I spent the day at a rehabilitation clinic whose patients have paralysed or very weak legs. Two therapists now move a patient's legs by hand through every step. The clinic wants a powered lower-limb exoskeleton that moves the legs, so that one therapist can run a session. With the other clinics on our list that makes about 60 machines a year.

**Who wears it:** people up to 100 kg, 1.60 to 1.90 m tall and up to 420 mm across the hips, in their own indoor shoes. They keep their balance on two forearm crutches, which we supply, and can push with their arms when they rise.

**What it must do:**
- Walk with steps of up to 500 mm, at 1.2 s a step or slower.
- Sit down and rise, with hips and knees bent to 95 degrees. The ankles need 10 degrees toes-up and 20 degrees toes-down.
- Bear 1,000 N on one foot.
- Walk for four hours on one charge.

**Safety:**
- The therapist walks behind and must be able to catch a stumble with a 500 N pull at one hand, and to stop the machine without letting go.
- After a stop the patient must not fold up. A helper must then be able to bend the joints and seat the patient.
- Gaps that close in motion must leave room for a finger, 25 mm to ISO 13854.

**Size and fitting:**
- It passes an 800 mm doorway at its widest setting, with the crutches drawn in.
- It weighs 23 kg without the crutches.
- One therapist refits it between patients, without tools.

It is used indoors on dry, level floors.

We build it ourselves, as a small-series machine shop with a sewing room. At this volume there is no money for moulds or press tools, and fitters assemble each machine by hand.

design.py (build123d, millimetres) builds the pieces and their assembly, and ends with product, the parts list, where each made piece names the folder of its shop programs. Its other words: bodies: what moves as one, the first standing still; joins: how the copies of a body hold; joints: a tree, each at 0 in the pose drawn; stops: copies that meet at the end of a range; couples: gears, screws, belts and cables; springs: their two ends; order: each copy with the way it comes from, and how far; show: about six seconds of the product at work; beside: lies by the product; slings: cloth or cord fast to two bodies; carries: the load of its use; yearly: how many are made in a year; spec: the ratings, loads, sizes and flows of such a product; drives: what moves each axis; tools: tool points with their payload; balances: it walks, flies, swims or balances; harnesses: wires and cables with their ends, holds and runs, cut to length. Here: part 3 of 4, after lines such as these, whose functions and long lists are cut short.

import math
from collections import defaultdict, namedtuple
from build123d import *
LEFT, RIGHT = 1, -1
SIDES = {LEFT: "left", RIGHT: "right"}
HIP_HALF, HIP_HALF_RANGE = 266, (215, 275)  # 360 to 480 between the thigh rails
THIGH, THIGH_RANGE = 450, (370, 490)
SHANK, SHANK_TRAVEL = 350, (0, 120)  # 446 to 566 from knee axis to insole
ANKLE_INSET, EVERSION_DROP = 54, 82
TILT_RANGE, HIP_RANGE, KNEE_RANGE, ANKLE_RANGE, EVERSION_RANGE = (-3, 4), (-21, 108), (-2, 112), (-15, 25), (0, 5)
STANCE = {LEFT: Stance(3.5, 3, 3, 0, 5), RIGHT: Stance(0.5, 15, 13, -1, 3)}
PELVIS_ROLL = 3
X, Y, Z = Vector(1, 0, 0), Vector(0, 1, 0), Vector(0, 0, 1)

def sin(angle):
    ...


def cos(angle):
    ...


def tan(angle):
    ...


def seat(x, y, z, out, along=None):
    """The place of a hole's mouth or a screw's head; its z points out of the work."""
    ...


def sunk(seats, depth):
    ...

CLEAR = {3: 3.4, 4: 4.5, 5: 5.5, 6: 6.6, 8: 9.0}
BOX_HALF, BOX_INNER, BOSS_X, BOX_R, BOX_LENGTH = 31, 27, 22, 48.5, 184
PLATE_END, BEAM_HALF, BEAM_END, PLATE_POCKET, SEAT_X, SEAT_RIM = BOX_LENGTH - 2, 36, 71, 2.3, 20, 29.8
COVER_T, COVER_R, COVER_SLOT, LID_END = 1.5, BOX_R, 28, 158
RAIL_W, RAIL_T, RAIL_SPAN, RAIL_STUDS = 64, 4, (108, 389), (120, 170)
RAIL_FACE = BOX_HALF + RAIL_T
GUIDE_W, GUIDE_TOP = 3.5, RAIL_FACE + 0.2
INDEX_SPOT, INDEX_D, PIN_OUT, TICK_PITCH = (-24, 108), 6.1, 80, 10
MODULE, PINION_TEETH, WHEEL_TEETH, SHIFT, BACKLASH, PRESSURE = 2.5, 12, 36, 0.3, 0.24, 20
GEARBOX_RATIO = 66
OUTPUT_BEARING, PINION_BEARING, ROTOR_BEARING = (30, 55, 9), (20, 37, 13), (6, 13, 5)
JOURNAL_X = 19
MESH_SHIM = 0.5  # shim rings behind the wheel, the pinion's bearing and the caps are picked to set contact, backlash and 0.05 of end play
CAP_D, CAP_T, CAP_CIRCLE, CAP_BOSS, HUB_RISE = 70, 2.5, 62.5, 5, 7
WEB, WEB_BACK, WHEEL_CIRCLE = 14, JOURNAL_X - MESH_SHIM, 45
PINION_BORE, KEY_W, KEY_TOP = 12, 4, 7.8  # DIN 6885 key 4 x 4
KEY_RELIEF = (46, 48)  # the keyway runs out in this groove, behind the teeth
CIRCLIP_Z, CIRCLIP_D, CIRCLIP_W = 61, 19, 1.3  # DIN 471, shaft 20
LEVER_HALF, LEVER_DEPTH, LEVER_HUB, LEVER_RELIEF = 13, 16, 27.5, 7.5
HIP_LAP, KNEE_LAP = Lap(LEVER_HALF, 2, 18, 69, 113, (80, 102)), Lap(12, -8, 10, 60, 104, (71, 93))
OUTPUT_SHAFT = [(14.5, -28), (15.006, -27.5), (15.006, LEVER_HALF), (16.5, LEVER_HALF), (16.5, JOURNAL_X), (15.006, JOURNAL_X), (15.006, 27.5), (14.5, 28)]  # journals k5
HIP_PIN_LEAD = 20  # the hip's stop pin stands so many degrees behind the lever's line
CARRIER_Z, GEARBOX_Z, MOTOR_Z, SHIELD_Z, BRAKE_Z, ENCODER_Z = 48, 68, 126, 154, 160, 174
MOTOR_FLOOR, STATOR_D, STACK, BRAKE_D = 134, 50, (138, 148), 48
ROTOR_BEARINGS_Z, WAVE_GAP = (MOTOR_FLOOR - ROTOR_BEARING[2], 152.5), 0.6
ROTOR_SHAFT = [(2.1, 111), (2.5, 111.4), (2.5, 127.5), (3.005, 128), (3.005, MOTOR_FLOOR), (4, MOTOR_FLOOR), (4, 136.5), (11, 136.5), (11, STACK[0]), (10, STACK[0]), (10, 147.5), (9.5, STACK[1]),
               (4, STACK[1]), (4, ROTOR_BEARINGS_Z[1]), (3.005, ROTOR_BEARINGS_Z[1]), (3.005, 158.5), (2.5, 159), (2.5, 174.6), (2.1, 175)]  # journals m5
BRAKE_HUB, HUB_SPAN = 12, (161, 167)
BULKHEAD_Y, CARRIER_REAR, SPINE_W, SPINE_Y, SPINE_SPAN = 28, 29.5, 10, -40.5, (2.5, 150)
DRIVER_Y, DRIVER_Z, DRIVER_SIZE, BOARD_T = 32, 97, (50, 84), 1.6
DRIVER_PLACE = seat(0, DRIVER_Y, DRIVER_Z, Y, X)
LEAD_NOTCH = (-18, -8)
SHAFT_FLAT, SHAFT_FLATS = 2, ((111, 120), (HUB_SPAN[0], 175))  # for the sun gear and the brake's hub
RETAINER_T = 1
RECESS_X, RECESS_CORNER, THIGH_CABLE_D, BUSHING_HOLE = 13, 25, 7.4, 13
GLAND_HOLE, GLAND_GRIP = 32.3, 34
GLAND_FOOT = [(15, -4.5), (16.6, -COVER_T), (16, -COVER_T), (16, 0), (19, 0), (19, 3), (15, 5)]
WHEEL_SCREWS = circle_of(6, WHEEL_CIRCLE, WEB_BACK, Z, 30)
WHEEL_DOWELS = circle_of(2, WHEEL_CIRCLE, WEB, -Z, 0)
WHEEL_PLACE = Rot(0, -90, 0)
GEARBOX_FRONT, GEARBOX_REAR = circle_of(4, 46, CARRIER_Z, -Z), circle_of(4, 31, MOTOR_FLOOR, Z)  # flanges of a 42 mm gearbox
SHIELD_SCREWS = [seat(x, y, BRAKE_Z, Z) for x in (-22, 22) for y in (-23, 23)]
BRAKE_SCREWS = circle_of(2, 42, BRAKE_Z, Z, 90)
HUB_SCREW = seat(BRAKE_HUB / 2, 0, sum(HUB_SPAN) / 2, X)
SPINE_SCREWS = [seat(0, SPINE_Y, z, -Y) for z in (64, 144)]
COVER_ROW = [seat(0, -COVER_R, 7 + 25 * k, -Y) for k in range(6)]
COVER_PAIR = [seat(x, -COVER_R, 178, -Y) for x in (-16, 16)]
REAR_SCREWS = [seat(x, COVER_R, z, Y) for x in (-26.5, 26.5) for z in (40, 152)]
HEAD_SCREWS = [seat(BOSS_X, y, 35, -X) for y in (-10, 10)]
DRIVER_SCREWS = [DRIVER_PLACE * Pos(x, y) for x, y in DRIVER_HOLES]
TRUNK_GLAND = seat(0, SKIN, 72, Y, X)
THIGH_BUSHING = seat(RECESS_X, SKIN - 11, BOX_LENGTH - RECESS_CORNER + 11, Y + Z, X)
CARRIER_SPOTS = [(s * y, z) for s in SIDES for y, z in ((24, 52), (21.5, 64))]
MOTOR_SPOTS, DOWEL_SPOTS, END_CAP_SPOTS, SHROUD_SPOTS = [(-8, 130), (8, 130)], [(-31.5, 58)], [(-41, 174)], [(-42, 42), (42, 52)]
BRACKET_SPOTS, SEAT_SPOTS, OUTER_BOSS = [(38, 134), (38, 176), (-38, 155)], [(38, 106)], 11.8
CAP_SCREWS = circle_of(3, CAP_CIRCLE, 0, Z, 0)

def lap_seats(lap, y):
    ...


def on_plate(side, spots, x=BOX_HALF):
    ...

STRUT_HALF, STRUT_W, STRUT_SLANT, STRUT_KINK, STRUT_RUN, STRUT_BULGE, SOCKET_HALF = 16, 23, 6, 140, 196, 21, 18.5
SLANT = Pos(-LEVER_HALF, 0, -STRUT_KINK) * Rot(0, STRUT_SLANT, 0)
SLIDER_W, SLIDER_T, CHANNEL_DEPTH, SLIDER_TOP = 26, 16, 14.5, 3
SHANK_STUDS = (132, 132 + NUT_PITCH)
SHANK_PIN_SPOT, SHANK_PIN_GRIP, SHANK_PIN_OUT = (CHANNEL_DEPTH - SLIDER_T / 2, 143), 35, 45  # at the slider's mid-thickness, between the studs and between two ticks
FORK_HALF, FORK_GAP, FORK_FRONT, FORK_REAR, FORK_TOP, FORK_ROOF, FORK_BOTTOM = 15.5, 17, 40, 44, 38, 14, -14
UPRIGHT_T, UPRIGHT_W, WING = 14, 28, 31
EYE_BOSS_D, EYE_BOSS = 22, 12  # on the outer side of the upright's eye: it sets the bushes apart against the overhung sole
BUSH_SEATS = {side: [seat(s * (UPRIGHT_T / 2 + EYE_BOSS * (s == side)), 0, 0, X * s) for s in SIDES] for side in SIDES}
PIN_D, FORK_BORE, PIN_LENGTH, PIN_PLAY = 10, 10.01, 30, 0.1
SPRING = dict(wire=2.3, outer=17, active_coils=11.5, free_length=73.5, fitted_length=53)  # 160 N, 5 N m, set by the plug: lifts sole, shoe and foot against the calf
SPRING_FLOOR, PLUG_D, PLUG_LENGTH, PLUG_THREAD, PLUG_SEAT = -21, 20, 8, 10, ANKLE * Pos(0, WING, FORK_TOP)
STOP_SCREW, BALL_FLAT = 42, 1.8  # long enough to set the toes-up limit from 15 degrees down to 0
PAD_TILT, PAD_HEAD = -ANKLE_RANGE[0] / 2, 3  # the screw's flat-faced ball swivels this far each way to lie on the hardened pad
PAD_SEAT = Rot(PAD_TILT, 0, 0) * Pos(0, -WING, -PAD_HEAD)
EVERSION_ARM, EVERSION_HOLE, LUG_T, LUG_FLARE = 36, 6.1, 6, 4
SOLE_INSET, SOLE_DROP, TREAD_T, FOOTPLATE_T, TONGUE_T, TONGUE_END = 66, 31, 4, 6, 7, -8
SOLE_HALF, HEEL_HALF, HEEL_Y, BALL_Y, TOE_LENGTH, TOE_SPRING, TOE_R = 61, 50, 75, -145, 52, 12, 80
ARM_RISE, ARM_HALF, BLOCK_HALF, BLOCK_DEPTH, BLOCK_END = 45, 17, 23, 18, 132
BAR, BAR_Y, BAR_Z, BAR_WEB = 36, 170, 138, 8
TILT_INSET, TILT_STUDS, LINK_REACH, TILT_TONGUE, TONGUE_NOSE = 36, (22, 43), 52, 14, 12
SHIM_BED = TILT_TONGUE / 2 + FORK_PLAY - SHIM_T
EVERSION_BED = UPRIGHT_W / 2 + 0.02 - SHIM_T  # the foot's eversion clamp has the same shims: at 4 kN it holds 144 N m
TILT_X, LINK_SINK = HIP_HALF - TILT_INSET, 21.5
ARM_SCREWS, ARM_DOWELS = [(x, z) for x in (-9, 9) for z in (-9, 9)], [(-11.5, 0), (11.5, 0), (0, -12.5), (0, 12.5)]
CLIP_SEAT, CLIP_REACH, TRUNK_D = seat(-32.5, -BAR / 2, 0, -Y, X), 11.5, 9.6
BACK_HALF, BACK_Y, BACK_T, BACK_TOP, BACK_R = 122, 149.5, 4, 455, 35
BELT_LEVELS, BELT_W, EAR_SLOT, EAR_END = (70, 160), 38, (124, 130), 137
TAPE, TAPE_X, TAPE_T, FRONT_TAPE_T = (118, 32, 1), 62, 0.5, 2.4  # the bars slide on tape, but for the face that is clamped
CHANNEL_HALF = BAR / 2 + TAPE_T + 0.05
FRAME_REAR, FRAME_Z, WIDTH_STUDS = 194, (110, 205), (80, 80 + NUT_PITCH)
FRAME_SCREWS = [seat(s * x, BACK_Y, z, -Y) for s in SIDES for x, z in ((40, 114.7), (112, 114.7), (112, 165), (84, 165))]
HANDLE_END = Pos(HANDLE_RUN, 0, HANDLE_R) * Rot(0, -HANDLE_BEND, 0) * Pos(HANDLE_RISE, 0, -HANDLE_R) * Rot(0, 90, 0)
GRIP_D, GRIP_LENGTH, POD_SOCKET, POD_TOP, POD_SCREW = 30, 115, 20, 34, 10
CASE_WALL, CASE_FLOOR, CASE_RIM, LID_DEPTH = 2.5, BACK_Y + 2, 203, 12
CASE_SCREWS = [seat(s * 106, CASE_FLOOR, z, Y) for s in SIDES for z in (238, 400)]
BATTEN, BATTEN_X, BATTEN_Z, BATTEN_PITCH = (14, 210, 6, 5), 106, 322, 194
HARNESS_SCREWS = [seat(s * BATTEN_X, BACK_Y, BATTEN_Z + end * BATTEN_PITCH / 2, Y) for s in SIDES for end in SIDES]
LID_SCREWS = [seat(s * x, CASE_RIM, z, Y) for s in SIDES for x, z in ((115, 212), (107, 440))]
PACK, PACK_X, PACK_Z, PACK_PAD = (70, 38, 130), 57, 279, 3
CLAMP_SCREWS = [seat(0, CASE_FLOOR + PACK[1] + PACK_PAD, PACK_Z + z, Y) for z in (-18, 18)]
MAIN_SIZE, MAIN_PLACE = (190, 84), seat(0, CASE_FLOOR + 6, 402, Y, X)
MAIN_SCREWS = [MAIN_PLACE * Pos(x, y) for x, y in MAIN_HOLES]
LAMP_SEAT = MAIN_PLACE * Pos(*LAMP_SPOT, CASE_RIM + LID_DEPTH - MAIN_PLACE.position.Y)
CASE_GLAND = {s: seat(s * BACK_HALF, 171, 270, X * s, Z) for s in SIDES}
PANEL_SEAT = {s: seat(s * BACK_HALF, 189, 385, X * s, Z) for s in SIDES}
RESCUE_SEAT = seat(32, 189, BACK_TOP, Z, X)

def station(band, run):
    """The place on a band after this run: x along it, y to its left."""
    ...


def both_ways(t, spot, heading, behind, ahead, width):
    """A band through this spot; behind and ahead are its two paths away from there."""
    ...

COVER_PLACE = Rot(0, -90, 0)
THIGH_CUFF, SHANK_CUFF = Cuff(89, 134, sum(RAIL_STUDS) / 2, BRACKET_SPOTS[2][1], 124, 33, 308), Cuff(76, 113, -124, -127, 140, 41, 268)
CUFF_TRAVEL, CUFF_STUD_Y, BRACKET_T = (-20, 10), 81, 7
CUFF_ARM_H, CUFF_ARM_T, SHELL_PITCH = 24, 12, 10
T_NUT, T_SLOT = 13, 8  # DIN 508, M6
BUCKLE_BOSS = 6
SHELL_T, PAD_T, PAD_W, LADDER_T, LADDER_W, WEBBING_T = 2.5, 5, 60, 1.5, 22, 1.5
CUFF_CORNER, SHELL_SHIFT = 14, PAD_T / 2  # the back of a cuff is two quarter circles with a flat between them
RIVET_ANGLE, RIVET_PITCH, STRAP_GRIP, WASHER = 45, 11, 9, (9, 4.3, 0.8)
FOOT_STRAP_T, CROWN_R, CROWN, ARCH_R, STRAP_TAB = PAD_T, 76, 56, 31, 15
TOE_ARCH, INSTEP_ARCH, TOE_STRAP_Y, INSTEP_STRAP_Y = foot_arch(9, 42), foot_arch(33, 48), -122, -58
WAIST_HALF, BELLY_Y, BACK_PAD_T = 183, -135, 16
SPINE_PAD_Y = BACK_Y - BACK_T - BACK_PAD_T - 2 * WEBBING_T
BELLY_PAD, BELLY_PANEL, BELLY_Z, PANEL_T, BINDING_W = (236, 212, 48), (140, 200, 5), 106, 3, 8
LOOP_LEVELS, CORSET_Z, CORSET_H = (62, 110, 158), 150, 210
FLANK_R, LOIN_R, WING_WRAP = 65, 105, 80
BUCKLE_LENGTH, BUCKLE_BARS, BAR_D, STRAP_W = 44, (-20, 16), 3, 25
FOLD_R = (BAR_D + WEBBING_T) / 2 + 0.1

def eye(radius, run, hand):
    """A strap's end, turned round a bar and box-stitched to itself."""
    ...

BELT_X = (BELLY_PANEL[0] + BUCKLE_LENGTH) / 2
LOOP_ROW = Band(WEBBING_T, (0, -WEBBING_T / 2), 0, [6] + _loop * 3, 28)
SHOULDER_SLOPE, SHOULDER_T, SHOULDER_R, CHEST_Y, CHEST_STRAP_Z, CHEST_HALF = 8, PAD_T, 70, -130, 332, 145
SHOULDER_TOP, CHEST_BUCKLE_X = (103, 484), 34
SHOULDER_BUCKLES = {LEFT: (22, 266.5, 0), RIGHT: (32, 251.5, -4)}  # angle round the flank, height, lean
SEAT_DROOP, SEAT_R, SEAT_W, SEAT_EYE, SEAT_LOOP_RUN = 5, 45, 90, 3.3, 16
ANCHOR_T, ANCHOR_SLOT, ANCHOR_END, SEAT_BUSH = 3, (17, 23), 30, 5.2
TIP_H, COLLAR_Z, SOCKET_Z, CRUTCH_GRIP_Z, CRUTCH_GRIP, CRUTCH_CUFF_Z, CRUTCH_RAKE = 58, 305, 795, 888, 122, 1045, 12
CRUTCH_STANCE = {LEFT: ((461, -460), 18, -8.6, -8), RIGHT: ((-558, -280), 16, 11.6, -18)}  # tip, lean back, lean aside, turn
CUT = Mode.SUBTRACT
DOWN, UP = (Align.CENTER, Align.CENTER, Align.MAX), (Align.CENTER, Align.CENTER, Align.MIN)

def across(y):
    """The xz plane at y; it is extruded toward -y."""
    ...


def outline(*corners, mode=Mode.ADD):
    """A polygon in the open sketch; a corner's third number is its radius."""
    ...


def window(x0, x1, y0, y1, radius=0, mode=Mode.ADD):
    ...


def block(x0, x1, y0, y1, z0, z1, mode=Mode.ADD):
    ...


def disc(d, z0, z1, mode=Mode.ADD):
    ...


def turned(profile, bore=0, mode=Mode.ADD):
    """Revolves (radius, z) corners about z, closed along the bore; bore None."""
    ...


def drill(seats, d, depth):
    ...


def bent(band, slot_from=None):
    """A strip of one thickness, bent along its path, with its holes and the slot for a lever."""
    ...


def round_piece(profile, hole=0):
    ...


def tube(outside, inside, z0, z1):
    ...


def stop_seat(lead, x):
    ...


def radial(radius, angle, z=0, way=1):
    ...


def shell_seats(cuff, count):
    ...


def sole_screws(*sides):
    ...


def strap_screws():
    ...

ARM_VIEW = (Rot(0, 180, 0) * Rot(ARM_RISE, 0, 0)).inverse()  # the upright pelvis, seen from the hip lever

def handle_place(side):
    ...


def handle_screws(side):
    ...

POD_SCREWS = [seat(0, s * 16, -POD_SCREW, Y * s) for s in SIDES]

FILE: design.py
def make_stop_screw():
    """Its origin is the middle of its ball, which stands as the pad turns it."""
    with BuildPart() as screw:
        Sphere(3.5)
        drill([Rot(-PAD_TILT, 0, 0) * Pos(0, 0, -BALL_FLAT)], 10, 5)
        turned([(3.8, -0.5), (5, 2), (5, STOP_SCREW - BALL_FLAT)])
        with BuildSketch(Plane.XY.offset(STOP_SCREW - BALL_FLAT)):
            RegularPolygon(2.5, 6, major_radius=False)
        extrude(amount=-6, mode=CUT)
    return screw.part


def make_stop_pad():
    return round_piece([(2.6, -7), (3, -6.6), (3, 0), (6, 0), (6, PAD_HEAD - 0.5), (5.5, PAD_HEAD)])


def make_strap_bush():
    return round_piece([(4.5, 0), (4.5, ANCHOR_T + 0.2), (8, ANCHOR_T + 0.2), (8, SEAT_BUSH)], 6.2)


def make_t_nut():
    with BuildPart() as nut:
        Box(T_NUT, T_NUT, 6, align=UP)
        Box(T_NUT, T_SLOT - 0.3, 4, align=DOWN)
        disc(6, -4, 6, CUT)
    return nut.part


def make_index_pin(grip):  # its two locking balls are left out
    return round_piece([(2.3, -grip - 7), (2.98, -grip - 6), (2.98, 0), (6, 0), (6, 3), (4.5, 5), (4.5, 12), (8, 15), (8, 17), (3, 17), (3, 20)])


def make_inner_ring(d, outside, width):
    return tube(d + 0.32 * (outside - d), d, 0, width)


def make_outer_ring(d, outside, width):
    with BuildPart() as ring:
        turned([(outside / 2, 0), (outside / 2, width)], d + 0.32 * (outside - d) + 0.06)
        drill([seat(0, 0, 0, -Z), seat(0, 0, width, Z)], outside - 0.3 * (outside - d), 0.3)
    return ring.part


def make_circlip():
    with BuildPart() as clip:
        turned([(12, CIRCLIP_Z), (12, CIRCLIP_Z + 1.2)], CIRCLIP_D)
        block(0, 13, -2, 2, CIRCLIP_Z, CIRCLIP_Z + 2, CUT)
    return clip.part


def make_gearbox_case():
    with BuildPart() as case:
        turned([(13.99, GEARBOX_Z - 2), (13.99, GEARBOX_Z), (20.5, GEARBOX_Z), (20.5, MOTOR_Z), (10.99, MOTOR_Z), (10.99, MOTOR_Z + 1.3)], PINION_BORE + 0.06)
        with BuildSketch(Plane.XY.offset(GEARBOX_Z)):
            RectangleRounded(42, 42, 3)
            Circle(10, mode=CUT)
        extrude(amount=8)
        disc(35, GEARBOX_Z + 8, MOTOR_Z - 6, CUT)
        drill(sunk(GEARBOX_FRONT, GEARBOX_Z - CARRIER_Z), 4, 8)
        drill(sunk(GEARBOX_REAR, MOTOR_FLOOR - MOTOR_Z), 3, 6)
    return case.part


def make_gearbox_output():
    with BuildPart() as output:
        disc(PINION_BORE - 0.02, KEY_RELIEF[0], GEARBOX_Z + 9)
        for stage in range(3):  # three planet carriers
            z = GEARBOX_Z + 8.1 + 14.5 * stage
            disc(33, z, z + 5)
            with PolarLocations(10.8, 3, 60 * stage):
                disc(13, z + 5, z + 14.5)
        block(4, KEY_TOP - 0.3, 0.01 - KEY_W / 2, KEY_W / 2 - 0.01, KEY_RELIEF[0] + 1, GEARBOX_Z - 3)
    return output.part


def flatted_bore():
    with BuildSketch(mode=Mode.PRIVATE) as hole:
        Circle(2.52)
        window(SHAFT_FLAT + 0.02, 3, -2, 2, mode=CUT)
    return hole.sketch


def make_gearbox_sun():
    with BuildPart() as sun:
        with BuildSketch(Plane.XY.offset(SHAFT_FLATS[0][0])):
            Circle(4)
            add(flatted_bore(), mode=CUT)
        extrude(amount=8)
    return sun.part


def make_stator():
    with BuildPart() as stator:
        turned([(STATOR_D / 2 - 0.02, STACK[0]), (STATOR_D / 2 - 0.02, STACK[1])], 30)
        with BuildSketch(Plane.XY.offset(STACK[0] - 3)), PolarLocations(19, 12, 7):  # twelve coils
            RectangleRounded(6.5, 7.4, 2)
        extrude(amount=STACK[1] - STACK[0] + 6)
        block(LEAD_NOTCH[0] + 0.2, LEAD_NOTCH[1] - 0.2, -BULKHEAD_Y - 0.5, -16, STACK[1] + 0.2, SHIELD_Z - 2.2)  # the leads' sleeve
    return stator.part


def make_brake_body():
    with BuildPart() as brake:
        turned([(BRAKE_D / 2, BRAKE_Z), (BRAKE_D / 2, ENCODER_Z)], 17)
        disc(37, BRAKE_Z + 2, BRAKE_Z + 5.2, CUT)
        drill(sunk(BRAKE_SCREWS, BRAKE_Z - ENCODER_Z), 3.2, ENCODER_Z - BRAKE_Z)
    return brake.part


def make_brake_disc():  # it floats on the square hub
    with BuildPart() as lining:
        with BuildSketch(Plane.XY.offset(BRAKE_Z + 2.1)):
            Circle(18)
            RectangleRounded(BRAKE_HUB + 0.06, BRAKE_HUB + 0.06, 1.5, mode=CUT)
        extrude(amount=3)
    return lining.part


def make_brake_hub():
    with BuildPart() as hub:
        with BuildSketch(Plane.XY.offset(HUB_SPAN[0])):
            RectangleRounded(BRAKE_HUB, BRAKE_HUB, 1.5)
            add(flatted_bore(), mode=CUT)
        extrude(amount=HUB_SPAN[1] - HUB_SPAN[0])
        drill([HUB_SCREW], 3, BRAKE_HUB / 2)
    return hub.part


def make_motor_encoder():
    with BuildPart() as encoder:
        with BuildSketch(Plane.XY.offset(ENCODER_Z)):
            Circle(12)
            SlotOverall(BRAKE_D, 12, rotation=90)
        extrude(amount=5)
        disc(10, ENCODER_Z, ENCODER_Z + 3.6, CUT)
        drill(sunk(BRAKE_SCREWS, BRAKE_Z - ENCODER_Z - 5), 3.2, 5)
    return encoder.part


def make_read_head():
    with BuildPart() as head:
        block(SEAT_X, BOSS_X, -14, 14, 31, 39)
        block(LEVER_HALF + 1.5, SEAT_X - 0.3, -6, 6, LEVER_HUB + 0.4, 32)
        block(SEAT_X - 2, SEAT_X, -6, 6, 31, 38)
        drill(sunk(HEAD_SCREWS, -2), 3.2, 2)
    return head.part


def make_encoder_ring():
    with BuildPart() as ring:
        turned([(LEVER_HUB, 0), (LEVER_HUB, 5)], 2 * OUTPUT_SHAFT[3][0] + 0.06)
        disc(2 * LEVER_HUB - 4, 1, 5, CUT)
    return ring.part


def make_cam_lever(stud):  # lever, washer and stud are one solid, as closed
    with BuildPart() as lever:
        turned([(2.5, -stud), (3, 0.5 - stud), (3, 0), (9, 0), (9, 3), (5, 6.5)])
        with BuildSketch(Plane.XZ):
            with Locations((0, 13)):
                Circle(8)
            outline((0, 21), (20, 17, 40), (52, 19, 22), (68, 8, 1), (65, 5, 1), (50, 14.5, 18), (20, 12, 30), (0, 8))
        extrude(amount=7, both=True)
        with Locations(seat(0, 0, 13, Y)):
            Cylinder(4, 15.5)
    return lever.part


def make_ladder(band, first, last):
    """first, last: the runs between which it has teeth."""
    strap = bent(band)
    with BuildPart() as ladder:
        add(strap)
        with Locations(*[station(band, run) * Pos(0, -band.t / 2) for run in range(first, last, 4)]):
            Box(2, 1.2, LADDER_W - 8, mode=CUT)
    return ladder.part


def make_ratchet_buckle():  # frame, lever and pawl are one solid
    with BuildPart() as buckle:
        with BuildSketch(Plane.XZ):
            outline((-24, -6), (24, -6), (24, 5, 4), (6, 13, 8), (-18, 10, 5), (-24, 4, 2))
        extrude(amount=16, both=True)
        block(-25, 25, -12, 12, -7, 15, CUT)
        with BuildSketch(Plane.XZ):  # pumping lever and release pawl
            outline((-4, 2.2), (4, 2.2), (6, 14, 3), (-14, 15, 12), (-32, 8, 1), (-31, 5, 1), (-12, 9, 4))
            outline((10, 1.2), (20, 1.2), (27, 8, 1), (25, 10, 1), (10, 9, 2))
        extrude(amount=12, both=True)
        with Locations(seat(0, 0, 7, Y), seat(15, 0, 5, Y)):
            Cylinder(2.2, 34)
        with Locations(seat(0, 0, -CROWN_R, Y)):
            Cylinder(CROWN_R, 40, mode=CUT)
        block(-7, 7, -16, 16, -1.4, 0.5)
        block(-7, 7, -12, 12, -0.4, 0.5, CUT)
        disc(BUCKLE_BOSS, -4.5, -1)
        disc(4, -5, 0, CUT)
    return buckle.part


def make_side_buckle(webbing):  # both halves are one solid, as closed
    half, slot = BUCKLE_LENGTH / 2, webbing / 2 + 0.3
    with BuildPart() as buckle:
        with BuildSketch():
            RectangleRounded(BUCKLE_LENGTH, webbing + 6, 3)
        extrude(amount=9)
        fillet(buckle.faces().sort_by(Axis.Z)[-1].edges(), 2)
        with BuildSketch():
            window(-half, BUCKLE_BARS[0] + 6, -slot, slot)
            window(BUCKLE_BARS[1] - 4, half, -slot, slot)
            for s in SIDES:
                window(-9, 5, s * (webbing / 2 - 3), s * (webbing / 2 + 8), 3)
        extrude(amount=9, mode=CUT)
        with Locations(*[seat(x, 0, WEBBING_T / 2 + FOLD_R, Y) for x in BUCKLE_BARS]):
            Cylinder(BAR_D / 2, webbing + 2)
        block(half - 3.5, half - 1, -slot - 0.5, slot + 0.5, WEBBING_T + 2 * FOLD_R, 8.5)
        block(8, 9, -webbing, webbing, 7, 9, CUT)
    return buckle.part


def make_hip_gland():  # its two halves and their slit grommet are one solid, as closed
    return round_piece(GLAND_FOOT + [(14, 26, 3), (9, GLAND_GRIP - 4), (8, GLAND_GRIP + 3), (TRUNK_D / 2, GLAND_GRIP + 3), (TRUNK_D / 2, GLAND_GRIP - 3), (12.4, 25), (13.6, -4.5)], None)


def make_case_gland():  # its two halves and their slit grommet are one solid, as closed
    return round_piece(GLAND_FOOT, TRUNK_D)


def make_cable_bushing():
    r = BUSHING_HOLE / 2
    return round_piece([(r + 0.5, -3.5), (r + 1.1, -2), (r, -2), (r, 0), (r + 1.5, 0), (r + 0.7, 2)], THIGH_CABLE_D)


def make_cable_clip():
    with BuildPart() as clip:
        with BuildSketch(Plane.XZ):
            window(-5, CLIP_REACH, 0, 1.5)
            with Locations((CLIP_REACH, TRUNK_D / 2 + 1.5)):
                Circle(TRUNK_D / 2 + 1.4)
                Circle(TRUNK_D / 2, mode=CUT)
        extrude(amount=5, both=True)
        disc(CLEAR[4], 0, 2, CUT)
    return clip.part


def make_battery_pack():
    with BuildPart() as pack:
        Box(*PACK)
        fillet(pack.edges().filter_by(Axis.X), 9)
    return pack.part


def make_stop_button():
    return round_piece([(7, -20), (7, -10), (8, -10), (8, 0), (9.5, 0), (9.5, 4), (6, 4), (6, 8), (13, 8), (13, 16, 5), (4, 17)])


def make_push_button():
    return round_piece([(7, -20), (7, -10), (8, -10), (8, 0), (9.5, 0), (8.5, 2), (6, 2), (6, 3)])


def make_charge_socket():
    with BuildPart() as socket:
        turned([(5, -16), (5, -10), (6, -10), (6, 0), (7.5, 0), (7, 2)])
        turned([(2.85, -8), (2.85, 2)], 2.5, CUT)
    return socket.part


def make_crutch_tip():
    with BuildPart() as tip:
        turned([(12, 0), (19.5, 2, 3), (19.5, 18, 3), (16.5, 24, 3), (13.5, TIP_H)])
        disc(19, 18, TIP_H, CUT)
    return tip.part


def make_crutch_leg():
    with BuildPart() as leg:
        turned([(9.5, 18), (9.5, COLLAR_Z + 200)], 16.6)
    return leg.part


def make_crutch_tube():
    with BuildPart() as shaft:
        turned([(11, COLLAR_Z), (11, SOCKET_Z + 60)], 19)
        drill([seat(0, 12, COLLAR_Z + 40 + 25 * k, Y) for k in range(9)], 6, 4)
    return shaft.part


def make_crutch_handle():
    back = (CRUTCH_CUFF_Z - CRUTCH_GRIP_Z) * tan(CRUTCH_RAKE)
    with BuildPart() as cuff:  # open to the front, with an eye in each ear
        with BuildSketch(Plane.XY.offset(-45)):
            window(-46, 46, -140, 5, 45)
            window(-41, 41, -135, 0, 40, CUT)
        extrude(amount=110)
        with BuildSketch(Plane.YZ):
            outline((8, -42), (8, 22), (-25, 30, 20), (-62, 66, 20), (-92, 28, 20), (-40, -22, 40))
            with Locations((-60, 30)):
                Ellipse(15, 9, rotation=-45, mode=CUT)
        extrude(amount=50, both=True, mode=Mode.INTERSECT)
    with BuildPart() as handle:
        for z, y, width, depth in ((SOCKET_Z, 0, 28, 29), (CRUTCH_GRIP_Z - 40, 0, 31, 36), (CRUTCH_GRIP_Z, 0, 36, 50), (CRUTCH_GRIP_Z + 50, 15, 30, 32), (CRUTCH_CUFF_Z - 20, back + 5, 30, 14)):
            with BuildSketch(Plane.XY.offset(z)), Locations((0, y)):
                RectangleRounded(width, depth, 0.45 * min(width, depth))
        loft(ruled=True)
        with BuildSketch(across(0)), Locations((0, CRUTCH_GRIP_Z)):
            RectangleRounded(28, 34, 13)
        extrude(amount=CRUTCH_GRIP - 10)
        with BuildSketch(across(10 - CRUTCH_GRIP)), Locations((0, CRUTCH_GRIP_Z)):
            RectangleRounded(37, 45, 16)
        extrude(amount=10)
        with Locations((0, back, CRUTCH_CUFF_Z)):
            add(cuff.part)
        disc(22, SOCKET_Z, SOCKET_Z + 60, CUT)
    return handle.part


# ================================================================ Where each copy goes, and in which order
# Every machine screw goes in with medium thread locker, but for those that set a size
PLACES, BODIES = defaultdict(list), defaultdict(list, back=[])
JOINS, JOINTS, STOPS, COUPLES, DRIVES, SPRINGS, ORDER = [], [], [], [], [], [], []


def point(frame, x=0, y=0, z=0):
    return [round(v, 4) for v in (frame * Pos(x, y, z)).position]


def way(frame, direction):
    return [round(v, 7) for v in ((frame * Pos(direction)).position - frame.position).normalized()]


class Bench:
    """A sub-assembly that is built aside. Places and ways in are given in its frame."""

    def __init__(self, name, frame, body, steps=None):
        self.name, self.frame, self.body, self.steps = name, frame, body, [] if steps is None else steps

    def on(self, frame, body=None):
        return Bench(self.name, frame, body or self.body, self.steps)

    def copy(self, piece, place=Pos(), body=None, **joins):
        PLACES[piece].append(self.frame * place)
        name = f"{piece}-{len(PLACES[piece])}"
        BODIES[body or self.body].append(name)
        for kind, others in joins.items():
            JOINS.extend([name, other, kind] for other in ([others] if isinstance(others, str) else others))
        return name

    def step(self, names, come, travel=300):
        """come: a direction, a list of moves from the place outward, or how a soft piece is laid."""
        if isinstance(come, list):
            how = {"path": [[round(move.length * v, 4) for v in way(self.frame, move)] for move in come]}
        else:
            how = {"in_place": come} if isinstance(come, str) else {"from": way(self.frame, come), "travel": travel} if self.steps else {}
        self.steps.append({"put": names, **how})
        return names

    def put(self, piece, place=Pos(), come=None, body=None, travel=300, **joins):
        """One copy; it comes along its own z unless another way is given."""
        return self.step([self.copy(piece, place, body, **joins)], Vector(way(place, Z)) if come is None else come, travel)[0]

    def each(self, piece, seats, lift=0, **joins):
        return [self.put(piece, place, **joins) for place in sunk(seats, -lift)]

    def bearing(self, size, place, come, shaft_body, housing_body, shaft=None):
        inner = self.copy(f"Bearing {size} inner ring", place, shaft_body, **({"press": shaft} if shaft else {}))
        return self.step([inner, self.copy(f"Bearing {size} outer ring", place, housing_body)], come)

    def take(self, other, come=None, travel=400):
        ORDER.append({"group": other.name, "steps": other.steps})
        self.step(["@" + other.name], come, travel)


def joint(name, kind, on, moves, frame, axis, limits=None, drawn=0, stop=None, **more):
    if stop and "pelvis" not in name and "cuff" not in name:
        word, lift = name.split()[0], 28 if "thigh" in name else 45
        more["after"] = {f"{word} hip": lift, f"{word} knee": lift + 5, **more.get("after", {})}
    JOINTS.append({"name": name, "type": kind, "on": on, "moves": moves, "at": point(frame), "axis": way(frame, axis), **more})
    if limits:
        JOINTS[-1]["range"] = [end - drawn for end in limits]
    STOPS.extend({"joint": name, "at": end - drawn, "between": list(pair)} for end, pair in zip(limits or (), stop or ()) if pair)


Leg = namedtuple("Leg", "tilt arm hip knee shank ankle foot sole")


def leg_frames(pelvis, side):
    stance = STANCE[side]
    tilt = pelvis * Pos(side * TILT_X, BAR_Y, BAR_Z) * Rot(0, side * stance.tilt, 0)
    centre = tilt * Pos(side * TILT_INSET, -BAR_Y, -BAR_Z)
    thigh = centre * Rot(-stance.hip, 0, 0)
    knee = thigh * Pos(0, 0, -THIGH)
    shank = knee * Rot(stance.knee, 0, 0)
    ankle = shank * Pos(-side * ANKLE_INSET, 0, -SHANK) * Rot(stance.ankle, 0, 0)
    foot = ankle * Pos(0, 0, -EVERSION_DROP) * Rot(0, -side * stance.eversion, 0)
    return Leg(tilt, centre * ARM_VIEW.inverse(), thigh * Rot(0, 180, 0), knee, shank, ankle, foot, foot * Pos(-side * SOLE_INSET, 0, -SOLE_DROP))


PELVIS = Pos(0, 0, -point(leg_frames(Rot(0, PELVIS_ROLL, 0), LEFT).sole, SOLE_HALF)[2]) * Rot(0, PELVIS_ROLL, 0)
LEGS = {side: leg_frames(PELVIS, side) for side in SIDES}
CHEST = PELVIS * Pos(0, 0, BELLY_Z) * Rot(0, -PELVIS_ROLL, 0) * Pos(0, 0, -BELLY_Z)
FACING = {LEFT: Pos(), RIGHT: Rot(0, 0, 180)}  # how a piece drawn for the left serves on the right
UPENDED = {LEFT: Pos(), RIGHT: Rot(0, 180, 0)}

def build_drive(name, frame, box, link, angle, hub_side=None):
    """One drive with its front cover on. box and link are the bodies of its housing and its lever; angle is the lever's. A hip has a raised hub on its outer side."""
    pinion_body, rotor_body, kind = f"{name} pinion", f"{name} rotor", "Hip" if hub_side else "Knee"
    bevel = WHEEL_TEETH / PINION_TEETH
    spin = Rot(0, 0, bevel * angle)

    rotor = Bench(f"{name} rotor set", frame, rotor_body)
    shaft = rotor.put("Rotor shaft")
    magnets = rotor.put("Motor rotor", glue=shaft)
    races = [rotor.bearing(686, Pos(0, 0, z), come, rotor_body, box, shaft)[1] for z, come in zip(ROTOR_BEARINGS_Z, (-Z, Z))]
    sun = rotor.put("Gearbox sun", come=-Z, glue=shaft)
    rotor.put("Encoder magnet", Pos(0, 0, ROTOR_SHAFT[-1][1]), glue=shaft)

    head = Bench(f"{name} pinion set", frame, box)
    carrier = head.put("Pinion carrier")
    head.put("Gear shim", Pos(0, 0, CARRIER_Z + PINION_BEARING[2]), -Z)
    inner, _ = head.bearing(3904, Pos(0, 0, CARRIER_Z), -Z, pinion_body, box)
    head.put("Bearing retainer", come=-Z)
    pinion = head.put("Bevel pinion", spin, -Z, pinion_body, press=inner)
    head.put("Circlip", spin, body=pinion_body, snap=pinion)

    output = Bench(f"{name} output set", frame * Rot(angle, 0, 0), link)
    lever = output.put(f"{kind} lever")
    output.each("Dowel 5x16", [WHEEL_PLACE * dowel * Rot(180, 0, 0) for dowel in WHEEL_DOWELS], WEB_BACK - WEB - 16, press=lever)
    output.put("Stop pin", stop_seat(HIP_PIN_LEAD if hub_side else 0, BOX_INNER - 28), press=lever)
    axle = output.put("Output shaft", seat(0, 0, 0, X), press=lever)
    output.put("Joint encoder ring", seat(LEVER_HALF, 0, 0, X), glue=lever)
    output.on(frame, box).put(f"{kind} shroud", come=-X)
    wheel = output.put("Bevel wheel", WHEEL_PLACE)
    output.each("Flush screw M5x16", [WHEEL_PLACE * screw for screw in WHEEL_SCREWS])
    output.put("Gear shim", WHEEL_PLACE * Pos(0, 0, WEB_BACK))
    outers = {s: output.bearing(16006, seat(s * JOURNAL_X, 0, 0, X * s), X * s, link, box, axle)[1] for s in SIDES}

    cheek = Bench(f"{name} cheek", frame, box)
    plates = {1: cheek.put(f"{kind} plate", glue=outers[1])}
    reader = cheek.put("Joint encoder head", come=-X)
    cheek.each("Button screw M3x6", HEAD_SCREWS, 2)

    end = Bench(f"{name} end", frame, box)
    cap = end.put("End cap")
    bushing = end.put("Cable bushing", THIGH_BUSHING, snap=cap)

    drive = Bench(f"{name} drive", frame, box)
    _, carriers = drive.step([drive.copy("Gearbox case"), drive.copy("Gearbox output", spin, pinion_body)], None)
    housing = drive.put("Motor housing", glue=races[0])
    drive.each("Cap screw M3x10", GEARBOX_REAR, -3.2)
    stator = drive.put("Motor stator", glue=housing)
    drive.take(rotor, Z)
    drive.put("Wave washer", Pos(0, 0, ROTOR_BEARINGS_Z[1] + ROTOR_BEARING[2]))
    drive.put("End shield", glue=races[1])  # the compound sets with the wave washer's preload on
    drive.each("Cap screw M3x12", SHIELD_SCREWS)
    drive.put("Brake hub", body=rotor_body)
    drive.put("Set screw M3x4", HUB_SCREW, body=rotor_body)
    brake, _ = drive.step([drive.copy("Brake"), drive.copy("Brake disc", body=rotor_body)], Z)
    encoder = drive.put("Motor encoder")
    drive.each("Button screw M3x25", BRAKE_SCREWS, ENCODER_Z + 5 - BRAKE_Z)
    drive.take(head, -Z)
    drive.each("Button screw M4x25", GEARBOX_FRONT, RETAINER_T)
    for s in SIDES:
        drive.each("Dowel 5x16", on_plate(s, DOWEL_SPOTS), -16, press=carrier)
    drive.take(cheek, X)
    for s in SIDES:
        if s < 0:
            drive.take(output, -X)
            plates[s] = drive.put("Wheel plate", come=-X)
            drive.each("Tapping screw", on_plate(s, SHROUD_SPOTS))
            drive.put("Tie post", seat(0, 0, 0, -X))
        drive.each("Flush screw M5x16", on_plate(s, CARRIER_SPOTS))
        drive.each("Flush screw M4x12", on_plate(s, MOTOR_SPOTS))
        axis = on_plate(s, [(0, 0)])[0]
        drive.each("Output shim", [axis], -CAP_T - MESH_SHIM)
        drive.put("Hip cap" if s == hub_side else "Bearing cap", axis)
        drive.each("Flush screw M3x8", [axis * screw for screw in CAP_SCREWS])
    for s in SIDES:
        drive.each("Flush screw M5x25" if s == hub_side else "Flush screw M5x16", on_plate(s, [(0, 0)]), HUB_RISE * (s == hub_side))
    board = drive.put("Driver board", DRIVER_PLACE, [8 * Z, 100 * Y])
    wired = drive.each("Button screw M3x6", DRIVER_SCREWS, BOARD_T)[-1]
    drive.put("Cover spine", come=-Y)
    drive.each("Cap screw M3x10", SPINE_SCREWS, 4)
    drive.take(end, Z)
    drive.each("Tapping screw", on_plate(1, END_CAP_SPOTS) + on_plate(-1, END_CAP_SPOTS))
    drive.put(f"{kind} front cover", COVER_PLACE, -Y)
    drive.each("Button screw M3x6", COVER_ROW if hub_side else COVER_ROW[:5], COVER_T)
    drive.each("Tapping screw", COVER_PAIR, COVER_T)

    joint(pinion_body, "hinge", box, pinion_body, frame * Pos(0, 0, CARRIER_Z + PINION_BEARING[2]), Z)
    joint(rotor_body, "hinge", box, rotor_body, frame * Pos(0, 0, sum(STACK) / 2), Z)
    COUPLES.append({"follows": pinion_body, "drive": name, "ratio": -bevel if hub_side else bevel, "between": [pinion, wheel]})
    COUPLES.append({"follows": rotor_body, "drive": pinion_body, "ratio": GEARBOX_RATIO, "between": [sun, carriers], "unit": True})
    # 0.35 N m (0.7 for seconds) and 6,500 rpm through 198:1 at 72 %; the 0.6 N m brake holds over 100 N m
    DRIVES.append({"joint": name, "by": [stator, magnets], "rated": 50, "peak": 100, "speed": 185, "brake": True})
    drive.parts = dict(plates=plates, board=board, stator=stator, brake=brake, encoder=encoder, reader=reader, bushing=bushing, wired=wired)
    return drive


def rail_seat(face, z, handle=Z):
    return seat(face * RAIL_FACE, 0, z, X * face, handle)


def fit_buckle(bench, place):
    bench.put("Ratchet buckle", place)
    bench.put("Buckle screw", place * Pos(0, 0, -4.5) * Rot(180, 0, 0), travel=20)


def build_cuff(arm, kind, cuff, side):
    """Shell, liner and two buckled straps, on an arm that is in place. Both ends of each strap are riveted to the shell."""
    upright, corner = Pos(SHELL_SHIFT, 0) * UPENDED[side], cuff.radius - CUFF_CORNER
    bench = arm.on(arm.frame * Pos(0, 0, side * (cuff.level - cuff.arm_level)))
    shell = Bench(f"{bench.body} shell", bench.frame, bench.body)
    back = shell.put(f"{kind} shell", upright)
    straps = []
    for z in (-cuff.strap_z, cuff.strap_z):
        strap = Bench(f"{bench.body} strap {len(straps) + 1}", bench.frame * Pos(0, 0, z), bench.body)
        straps.append(strap.put(f"{kind} strap"))
        webbing = strap.put(f"{kind} webbing", sew=straps[-1])
        fit_buckle(strap, radial(cuff.radius, cuff.buckle))
        if cuff is THIGH_CUFF:
            strap.put("Strap keeper", come=-Y, sew=webbing)
        strap.put(f"{kind} ladder", come="threaded")
        shell.take(strap, Z * z)
        for level in (z - RIVET_PITCH / 2, z + RIVET_PITCH / 2):
            shell.put("Rivet", Pos(CUFF_CORNER, CUFF_CORNER) * radial(corner + LADDER_T, RIVET_ANGLE, level))
            head = Pos(PAD_T - CUFF_CORNER, CUFF_CORNER) * radial(corner - SHELL_T + STRAP_GRIP, 180 - RIVET_ANGLE, level)
            shell.each("Rivet washer", [head], -WASHER[2])
            shell.put("Strap rivet", head)
    bench.take(shell, -Y)
    arm.each("Button screw M5x10", shell_seats(cuff, 2), SHELL_T, travel=40)
    bench.put(f"{kind} liner", upright, "wound", glue=back)
    return straps


def build_foot(side):
    word, leg = SIDES[side], LEGS[side]
    foot = Bench(f"{word} sole", leg.sole, f"{word} foot")
    bracket = foot.on(leg.foot).put("Sole bracket", FACING[side])
    plate, top = foot.put("Footplate", come=-Z), TREAD_T + FOOTPLATE_T
    foot.each("Flush screw M6x12", sole_screws(side))
    foot.put("Tread", come=-Z, glue=plate)
    foot.put(f"Insole {word}", glue=plate)
    for piece, band, y in (("Toe", TOE_ARCH, TOE_STRAP_Y), ("Instep", INSTEP_ARCH, INSTEP_STRAP_Y)):
        arch = Pos(0, y, top) * FACING[-side] * Rot(90, 0, 0)
        crown = Pos(0, station(band, band.holes[1][0]).position.Y + FOOT_STRAP_T / 2 - CROWN_R)
        tab = foot.put(f"{piece} tab", arch, Z)
        binding = Bench(f"{word} {piece.lower()} strap", leg.sole * arch, foot.body)
        strap = binding.put(f"{piece} strap", Rot(0, 180, 0))
        fit_buckle(binding, crown * radial(CROWN_R, 90) * Rot(0, 0, 180))
        foot.take(binding, Z)
        foot.each("Strap screw", [seat(x, at, top + FOOT_STRAP_T - 1.5, Z) for x, at in strap_screws() if at == y], travel=12)
        foot.put("Foot ladder", arch * crown, "threaded", sew=tab)
    foot.put("Heel strap", Pos(0, 0, top + 29), Y, sew=[strap, tab])
    return foot, bracket, plate


def build_thigh(side):
    """Two drives between two rails. Both rails are fast to the hip box; the knee box slides between them, a pin through all three carries the load, and the cam levers take up the play."""
    word, leg, stance = SIDES[side], LEGS[side], STANCE[side]
    arm, upper, lower, shank, pin_body, cuff_body = (f"{word} {b}" for b in ("arm", "hip box", "knee box", "shank", "index pin", "thigh cuff"))
    joint(f"{word} hip", "hinge", arm, upper, leg.hip, X, HIP_RANGE, stance.hip)
    hip = build_drive(f"{word} hip", leg.hip, upper, arm, ARM_RISE - stance.hip, -side)
    knee = build_drive(f"{word} knee", leg.knee, lower, shank, stance.knee)
    bench, rails = Bench(f"{word} leg", leg.hip, upper), {}
    bench.take(hip)
    for s in SIDES:
        rails[-s] = bench.put("Thigh rail", seat(s * BOX_HALF, 0, 0, X * s, Z))
        bench.each("Button screw M6x10", [rail_seat(s, z) for z in RAIL_STUDS])
    bench = bench.on(leg.knee, lower)
    bench.take(knee, -Z)
    cams = bench.each("Cam lever 10", [rail_seat(side, z, handle=handle) for z, handle in zip(RAIL_STUDS, (-Z, Z))])
    index = on_plate(side, [INDEX_SPOT], RAIL_FACE)[0]
    pin = knee.parts["linked"] = bench.put("Index pin", index, body=pin_body)
    bench.put("Knee rear cover", COVER_PLACE, Y)
    bench.each("Button screw M3x6", REAR_SCREWS, COVER_T)
    joint(pin_body, "slide", lower, pin_body, leg.knee * index, Z, (0, PIN_OUT), comes_out=True, holds_by="hand")
    STOPS.append({"joint": pin_body, "at": 0, "between": [pin, rails[side]]})
    joint(f"{word} thigh length", "slide", upper, lower, leg.knee * Pos(0, 0, THIGH_CUFF.level), -Z, THIGH_RANGE, THIGH,
          [(cam, rails[side]) for cam in cams[::-1]], holds_by=[rails[side], knee.parts["plates"][side]], after={pin_body: PIN_OUT})

    cuff = bench.on(leg.knee * Pos(-side * THIGH_CUFF.inset, 0, THIGH_CUFF.arm_level) * UPENDED[side], cuff_body)
    bracket = cuff.put("Thigh bracket", come=-X, body=lower)
    bench.each("Flush screw M5x14", on_plate(-side, BRACKET_SPOTS, GUIDE_TOP + BRACKET_T))
    slide = cuff.put("Thigh arm", come=-X)
    stud = seat(THIGH_CUFF.inset - GUIDE_TOP, CUFF_STUD_Y, 0, X, Z * side)
    cam = cuff.put("Cam lever 16", stud)
    joint(cuff_body, "slide", lower, cuff_body, cuff.frame * Pos(stud.position), Y, CUFF_TRAVEL, 0, [(cam, bracket)] * 2, holds_by=[slide, bracket])
    build_cuff(cuff, "Thigh", THIGH_CUFF, side)
    joint(f"{word} knee", "hinge", lower, shank, leg.knee, X, KNEE_RANGE, stance.knee)
    return bench.on(leg.shank, shank), hip.parts, knee.parts


def build_ankle(side):
    word, leg = SIDES[side], LEGS[side]
    rocker = Bench(f"{word} rocker", leg.ankle, f"{word} upright")
    upright = rocker.put(f"Foot upright {word}")
    rocker.each("Ankle bush", BUSH_SEATS[side], press=upright)
    pad = rocker.put("Stop pad", PAD_SEAT, press=upright)
    rocker.put("Cap screw M6x8", Pos(0, WING, SPRING_FLOOR))  # its head centres the spring
    fork = leg.shank * Pos(-side * ANKLE_INSET, 0, -SHANK)
    ankle = Bench(f"{word} ankle set", fork, f"{word} ankle block")
    slider = ankle.on(leg.shank).put(f"Shank slider {word}")
    ankle.take(rocker, -Z)
    pin = seat(-side * (FORK_HALF + PIN_PLAY), 0, 0, -X * side)
    ankle.put("Ankle pin", pin)
    ankle.put("Button screw M5x16", pin * Pos(0, 0, -BAR - EYE_BOSS - PIN_PLAY) * Rot(180, 0, 0))
    spring, spring_top = ankle.put("Ankle spring", Pos(0, WING, SPRING_FLOOR)), SPRING_FLOOR + SPRING["fitted_length"]
    ankle.put("Spring plug", Pos(0, WING, spring_top + PLUG_LENGTH))
    stop = ankle.put("Stop screw", Pos(0, -WING, (BALL_FLAT + WING * sin(PAD_TILT)) / cos(PAD_TILT)))
    ankle.put("Thin nut M10", Pos(0, -WING, FORK_TOP))
    joint(f"{word} ankle", "hinge", ankle.body, rocker.body, fork, X, ANKLE_RANGE, STANCE[side].ankle, [(stop, pad), (slider, upright)], holds_by="load")
    SPRINGS.append({"copy": spring, "from": [ankle.body, point(fork, 0, WING, spring_top)], "to": [rocker.body, point(fork, 0, WING, SPRING_FLOOR)]})
    return ankle, slider, upright


def build_leg(side):
    word, leg = SIDES[side], LEGS[side]
    bench, hip, knee = build_thigh(side)
    strut = bench.put(f"Shank strut {word}", come=-Y)
    bench.each("Flush screw M8x25", lap_seats(KNEE_LAP, -STRUT_HALF))
    (ankle, slider, upright), slant = build_ankle(side), FACING[side] * SLANT
    bench.take(ankle, Vector(way(slant, -Z)))
    bench.put("Nut plate", slant * seat(CHANNEL_DEPTH - SLIDER_T, 0, -sum(SHANK_STUDS) / 2, -X, Z))
    cams = bench.each("Cam lever 30", [slant * seat(STRUT_W, 0, -down, X, handle) for down, handle in zip(SHANK_STUDS, (Z, -Z) if side == LEFT else (-Y, -Y))])
    pin_body, pin_seat = f"{word} shank pin", slant * seat(SHANK_PIN_SPOT[0], -side * STRUT_HALF, -SHANK_PIN_SPOT[1], -Y * side)
    pin = bench.put("Shank pin", pin_seat, body=pin_body)  # it carries the load; the cam levers take up the play
    joint(pin_body, "slide", bench.body, pin_body, leg.shank * pin_seat, Z, (0, SHANK_PIN_OUT), comes_out=True, holds_by="hand")
    STOPS.append({"joint": pin_body, "at": 0, "between": [pin, strut]})
    joint(f"{word} shank length", "slide", bench.body, ankle.body, leg.shank * slant * Pos(SLIDER_T / 2, 0, -SHANK_STUDS[0]), -Z, SHANK_TRAVEL, 0,
          [(cam, slider) for cam in cams[::-1]], holds_by=[slider, strut], after={pin_body: SHANK_PIN_OUT})

    cuff = bench.on(leg.shank * Pos(-side * SHANK_CUFF.inset, 0, SHANK_CUFF.arm_level) * UPENDED[side], f"{word} shank cuff")
    slide, stud = cuff.put("Shank arm", come=-X), seat(SHANK_CUFF.inset - LEVER_HALF - CUFF_ARM_T, 0, 0, -X, Y)
    nut = cuff.put("T nut", stud, body=bench.body)
    bench.put("Cam lever 50", seat(side * STRUT_BULGE, 0, SHANK_CUFF.arm_level, X * side, Y))
    joint(cuff.body, "slide", bench.body, cuff.body, cuff.frame * Pos(stud.position), Y, CUFF_TRAVEL, 0, [(nut, slide)] * 2, holds_by=[slide, strut])
    cuff.put("Shin pad", come="wound", sew=build_cuff(cuff, "Shank", SHANK_CUFF, side))

    foot, bracket, plate = build_foot(side)
    bench = bench.on(leg.ankle * Pos(0, 0, -EVERSION_DROP), f"{word} upright")
    bench.each("Friction shim", [seat(0, s * EVERSION_BED, EVERSION_ARM, Y * s) for s in SIDES])
    bench.on(leg.foot).take(foot, -Z)
    bolts = [seat(0, -UPRIGHT_W / 2 - LUG_T, 0, -Y, Z), seat(0, UPRIGHT_W / 2 + LUG_T, EVERSION_ARM, Y, X * side)]
    bench.put("Button screw M6x50", bolts[0])
    clamp = bench.put("Cam lever 50", bolts[1])  # behind the upright, clear of the instep strap
    bench.each("Lock nut M6", [bolt * Rot(180, 0, 0) for bolt in bolts], UPRIGHT_W + 2 * LUG_T)
    joint(f"{word} eversion", "hinge", bench.body, foot.body, leg.foot, -Y * side, EVERSION_RANGE, STANCE[side].eversion, [(clamp, bracket)] * 2, holds_by=[bracket, upright])
    bench.parts = dict(hip=hip, knee=knee, footplate=plate, cuff=slide, cuff_at=point(cuff.frame))
    return bench


def build_handle(side):
    handle = Bench(f"{SIDES[side]} handle", PELVIS * handle_place(side), "back")
    tube_copy = handle.put("Handle")
    handle.put("Grip", HANDLE_END * Pos(0, 0, -POD_SOCKET - GRIP_LENGTH), glue=tube_copy)
    pod = Bench(f"{SIDES[side]} pod", handle.frame * HANDLE_END * FACING[side], "back")
    pod.put("Switch pod")
    button = pod.put("Stop button" if side == RIGHT else "Push button", Pos(0, 0, POD_TOP))
    pod.put("Switch nut", Pos(0, 0, POD_TOP - CASE_WALL) * Rot(180, 0, 0))
    handle.on(pod.frame).take(pod, Z)
    handle.on(pod.frame).each("Button screw M3x8", POD_SCREWS)
    return handle, button


def fit_panel(bench, place, fitting="Push button", nut="Switch nut"):
    copy = bench.put(fitting, place)
    bench.put(nut, place * Pos(0, 0, -CASE_WALL) * Rot(180, 0, 0), travel=30)
    return copy


def build_back(robot):
    """Frame, pelvis bars and arms, handles, and the case with its board and batteries."""
    parts = defaultdict(dict)
    frame = robot.put("Back frame")
    for side, word in SIDES.items():  # width and tilt are pushed to size by hand, without adjusting screws
        leg, pivot = LEGS[side], Pos(side * TILT_X, BAR_Y, BAR_Z)
        robot.each("Slide tape", [seat(side * TAPE_X, BAR_Y, BAR_Z + s * CHANNEL_HALF, -Z * s, X) for s in SIDES], come=-Y, glue=frame)
        bar = robot.put(f"Pelvis bar {word}", pivot, -Y, f"{word} bar")
        robot.put("Nut plate", seat(side * sum(WIDTH_STUDS) / 2, BAR_Y + BAR / 2 - BAR_WEB, BAR_Z, -Y, X))
        cams = robot.each("Cam lever 20", [seat(side * x, FRAME_REAR, BAR_Z, Y, -Z) for x in WIDTH_STUDS])
        joint(f"{word} pelvis width", "slide", "back", f"{word} bar", PELVIS * Pos(side * WIDTH_STUDS[0], BAR_Y, BAR_Z), X * side, HIP_HALF_RANGE, HIP_HALF,
              [(cam, bar) for cam in cams[::-1]], holds_by=[bar, frame])
        corner = robot.on(leg.tilt * UPENDED[side], f"{word} arm")
        shims = corner.each("Friction shim", [seat(-r, s * SHIM_BED, 0, Y * s) for s in SIDES for r in TILT_STUDS])
        link = corner.put("Corner link", come=X)
        corner.put("Pivot pin", seat(0, -BAR / 2 - PIN_PLAY, 0, -Y))
        corner.put("Button screw M5x16", seat(0, BAR / 2, 0, Y))
        cams = corner.each("Cam lever 35", [seat(-r, BAR / 2, 0, Y, -Z * side) for r in TILT_STUDS])
        joint(f"{word} hip tilt", "hinge", f"{word} bar", f"{word} arm", leg.tilt, Y * side, TILT_RANGE, STANCE[side].tilt, [(cams[1], bar)] * 2, holds_by=[shims[1], bar])
        parts["clip"][side] = corner.put("Cable clip", CLIP_SEAT)
        corner.each("Button screw M4x8", [CLIP_SEAT], 1.5)
        corner.each("Dowel 6x16", [seat(TILT_INSET + x, -BAR / 2, z, -Y) for x, z in ARM_DOWELS], -8, press=link)
        corner.on(leg.arm).put("Pelvis arm", come=Vector(way(ARM_VIEW, -Y)))
        corner.each("Cap screw M6x25", [seat(TILT_INSET + x, BAR / 2, z, Y) for x, z in ARM_SCREWS], -LINK_SINK)
        handle, parts["button"][side] = build_handle(side)
        robot.take(handle, X * side)
        robot.each("Button screw M6x35", handle_screws(side))
    taped = Bench("taped plate", PELVIS, "back")
    plate = taped.put("Back plate")
    taped.each("Slide strip", [seat(s * TAPE_X, BACK_Y, BAR_Z, Y, X) for s in SIDES], glue=plate)
    robot.take(taped, -Y)
    robot.each("Flush screw M5x12", FRAME_SCREWS, BACK_T)

    case = Bench("case", PELVIS, "back")
    shell = parts["case"] = case.put("Back case")
    case.each("Insert M4", LID_SCREWS + CLAMP_SCREWS, press=shell)  # the inserts are knurled and pressed in hot
    case.each("Insert M3", MAIN_SCREWS, press=shell)
    parts["panel"] = {"power": fit_panel(case, PANEL_SEAT[RIGHT]), "charge": fit_panel(case, PANEL_SEAT[LEFT], "Charge socket", "Socket nut")}
    robot.take(case, Y)
    robot.each("Button screw M4x6", CASE_SCREWS)
    robot.put("Main board", MAIN_PLACE)
    robot.each("Button screw M3x6", MAIN_SCREWS, BOARD_T)
    parts["panel"]["rescue"] = fit_panel(robot, RESCUE_SEAT)
    for side in SIDES:
        pack = parts["pack"][side] = robot.put("Battery pack", Pos(side * PACK_X, CASE_FLOOR + PACK[1] / 2, PACK_Z), Y)
        robot.put("Battery pad", seat(side * PACK_X, CASE_FLOOR + PACK[1], PACK_Z, Y, X), glue=pack)
    robot.put("Battery clamp", come=Y)
    robot.each("Button screw M4x8", CLAMP_SCREWS, 2)
    return parts


def close_hips(robot):
    for side, word in SIDES.items():
        hip = robot.on(LEGS[side].hip, f"{word} hip box")
        BACK["gland"][side] = robot.put("Case gland", CASE_GLAND[side], travel=10, snap=BACK["case"])
        cover_copy = hip.put("Hip rear cover", COVER_PLACE, [20 * Y, 150 * (Y + Z)])
        hip.each("Button screw M3x6", REAR_SCREWS, COVER_T)
        LEG_SETS[side].parts["gland"] = hip.put("Hip gland", TRUNK_GLAND, snap=cover_copy)


def close_back(robot):
    lid = robot.put("Back lid", come=Y)
    robot.each("Button screw M4x8", LID_SCREWS, 2)
    robot.put("Light guide", LAMP_SEAT, glue=lid)


def front(x, y, z, turn=0):
    return seat(x, y, z, -Y, X) * Rot(0, 0, turn)


def anchor_place(side):
    """The seat strap's anchor on the inner face of a hip box; its x points to the rear."""
    boss = LEGS[side].hip * on_plate(side, SEAT_SPOTS, GUIDE_TOP)[0]
    out, rear = Vector(way(boss, Z)), Vector(0, cos(SEAT_DROOP), -sin(SEAT_DROOP))
    return seat(*boss.position, out, rear - out * rear.dot(out))


def seat_strap_span():
    """The seat strap hangs in a U from its stitched eye on the right anchor to its buckle behind the left one: its place, its band, and the left anchor's slot seen from that place."""
    ends = {s: (anchor_place(s) * Pos(ANCHOR_SLOT[1] + ANCHOR_T / 2, 0, ANCHOR_T / 2)).position for s in SIDES}
    normal = (ends[RIGHT] - ends[LEFT]).cross(Vector(0, cos(SEAT_DROOP), -sin(SEAT_DROOP))).normalized()
    back = Vector(way(PELVIS, X)).cross(normal).normalized()
    plane = Plane(ends[RIGHT], x_dir=back.cross(normal), z_dir=normal)
    far = plane.to_local_coords(ends[LEFT])
    bar, lead = far.Y + SEAT_LOOP_RUN + BUCKLE_BARS[1] - BUCKLE_BARS[0], 8
    ahead = [bar + lead, (SEAT_R, 90), -far.X - 2 * SEAT_R - SEAT_EYE - FOLD_R, (SEAT_R, 90), lead, (FOLD_R, -180), lead, (SEAT_R + 2 * FOLD_R, -90), 60]
    band = both_ways(WEBBING_T, (-SEAT_EYE, 0), 90, eye(SEAT_EYE, 8, 1), ahead, BELT_W)
    widths = [BELT_W] * (len(band.path) - 7) + [SEAT_W] * 2 + [BELT_W] * 6
    return plane.location, band._replace(width=[(-w / 2, w / 2) for w in widths]), Pos(far) * Rot(0, 0, 90)


SEAT_PLACE, SEAT_STRAP, SEAT_FAR = seat_strap_span()


def build_harness(robot):
    """Seat strap and belts hang by stitched eyes in slots of metal, and are threaded round the bars of their buckles."""
    for s, word in SIDES.items():
        thigh = robot.on(anchor_place(s), f"{word} hip box")
        thigh.put("Seat anchor")
        thigh.put("Strap bush")
        thigh.put("Button screw M6x12", Pos(0, 0, SEAT_BUSH))
    left = robot.on(SEAT_PLACE * SEAT_FAR, "left hip box")
    buckle = left.put("Belt buckle", seat(SEAT_LOOP_RUN - BUCKLE_BARS[0], -FOLD_R - WEBBING_T / 2, 0, Y, X), -Y, travel=100)
    left.put("Seat loop", come="threaded", sew=buckle)
    robot.on(SEAT_PLACE, "right hip box").put("Seat strap", come="threaded")
    backrest = Bench("backrest", PELVIS, "back")
    lining = backrest.put("Back lining")
    backrest.each("Harness batten", [front(s * BATTEN_X, BACK_Y - BACK_T - WEBBING_T, BATTEN_Z) for s in SIDES], glue=lining)
    backrest.put("Back pad", come=-Y, glue=lining)
    gusset = backrest.put("Back gusset", front(0, SPINE_PAD_Y + WEBBING_T + BACK_PAD_T / 2, 0), sew=lining)
    pad = backrest.put("Back facing", come=-Y, sew=gusset)
    vest = Bench("vest", PELVIS, "back")
    corset = vest.put("Corset", Pos(0, 0, CORSET_Z), sew=pad)
    vest.take(backrest, Y)
    belly = Bench("belly", PELVIS, "back")
    cushion = belly.put("Belly pad", front(0, BELLY_Y + PAD_T, BELLY_Z))
    belly.put("Belly binding", front(0, BELLY_Y + PAD_T / 2, BELLY_Z), sew=cushion)
    face = belly.put("Belly panel", front(0, BELLY_Y, BELLY_Z), sew=cushion)
    belly.put("Panel binding", front(0, BELLY_Y - PANEL_T, BELLY_Z), sew=face)
    row = station(LOOP_ROW, math.inf).position.X
    for z in LOOP_LEVELS:
        belly.put("Loop row", Pos(-row / 2, BELLY_Y - PANEL_T, z), -Y, sew=face)
    # the short tab that holds each buckle's fixed half is left out
    belts = [(s, z) for s in SIDES for z in BELT_LEVELS]
    belly.each("Belt buckle", [front(s * BELT_X, BELLY_Y, z, 90 - 90 * s) for s, z in belts], sew=cushion)
    vest.take(belly, -Z)
    upper = vest.on(CHEST)
    straps = {s: upper.put(f"Shoulder strap {word}", Pos(s * SHOULDER_TOP[0], 0, SHOULDER_TOP[1]) * Rot(0, s * SHOULDER_SLOPE, 0) * seat(0, 0, 0, X, Y), Z, sew=pad) for s, word in SIDES.items()}
    for s, (wrap, z, lean) in SHOULDER_BUCKLES.items():
        place = Pos(s * (WAIST_HALF - FLANK_R), BELLY_Y + FLANK_R) * Rot(0, 0, s * wrap) * front(0, -FLANK_R, z, lean - 90)
        buckle = vest.put("Strap buckle", place, sew=straps[s])
        vest.put("Shoulder webbing", place * Rot(90, 0, 0), "threaded", sew=corset, tie=buckle)
    buckle = upper.put("Strap buckle", front(CHEST_BUCKLE_X, CHEST_Y, CHEST_STRAP_Z, 180))
    upper.put("Chest strap left", Pos(0, 0, CHEST_STRAP_Z), "threaded", sew=straps[LEFT], tie=buckle)
    upper.put("Chest strap right", Pos(0, 0, CHEST_STRAP_Z), "threaded", sew=straps[RIGHT], tie=buckle)
    robot.take(vest, -Y)
    robot.each("Button screw M4x10", HARNESS_SCREWS)
    for s, z in belts:  # each is also stitched along the corset's flank
        robot.put("Long belt" if (s, z) == (RIGHT, BELT_LEVELS[0]) else "Belt", Pos(0, 0, z) * UPENDED[s], "threaded", sew=corset)


def build_crutch(robot, side):
    (x, y), back, aside, turn = CRUTCH_STANCE[side]
    lean = Rot(-back, aside, turn)
    crutch = robot.on(Pos(x, y, 17 * math.hypot(*way(lean, Z)[:2]) - 1) * lean)
    tube_copy = crutch.copy("Crutch tube")
    leg, handle = crutch.copy("Crutch leg"), crutch.copy("Crutch handle")
    others = [crutch.copy("Crutch tip"), crutch.copy("Crutch collar"), crutch.copy("Crutch reflector", front(0, -CRUTCH_GRIP, CRUTCH_GRIP_Z))]
    return crutch.step([handle, tube_copy, leg, *others], X * side - Y)


ROBOT = Bench("robot", PELVIS, "back")
BACK = build_back(ROBOT)
LEG_SETS = {side: build_leg(side) for side in SIDES}
for _side, _leg in LEG_SETS.items():
    _hip = ROBOT.on(LEGS[_side].arm, f"{SIDES[_side]} arm")
    _hip.take(_leg, Y, 20)
    LAST_BOLT = _hip.each("Flush screw M8x35", lap_seats(HIP_LAP, -BLOCK_DEPTH))[-1]
close_hips(ROBOT)
build_harness(ROBOT)
close_back(ROBOT)
CRUTCHES = [build_crutch(ROBOT, side) for side in SIDES]
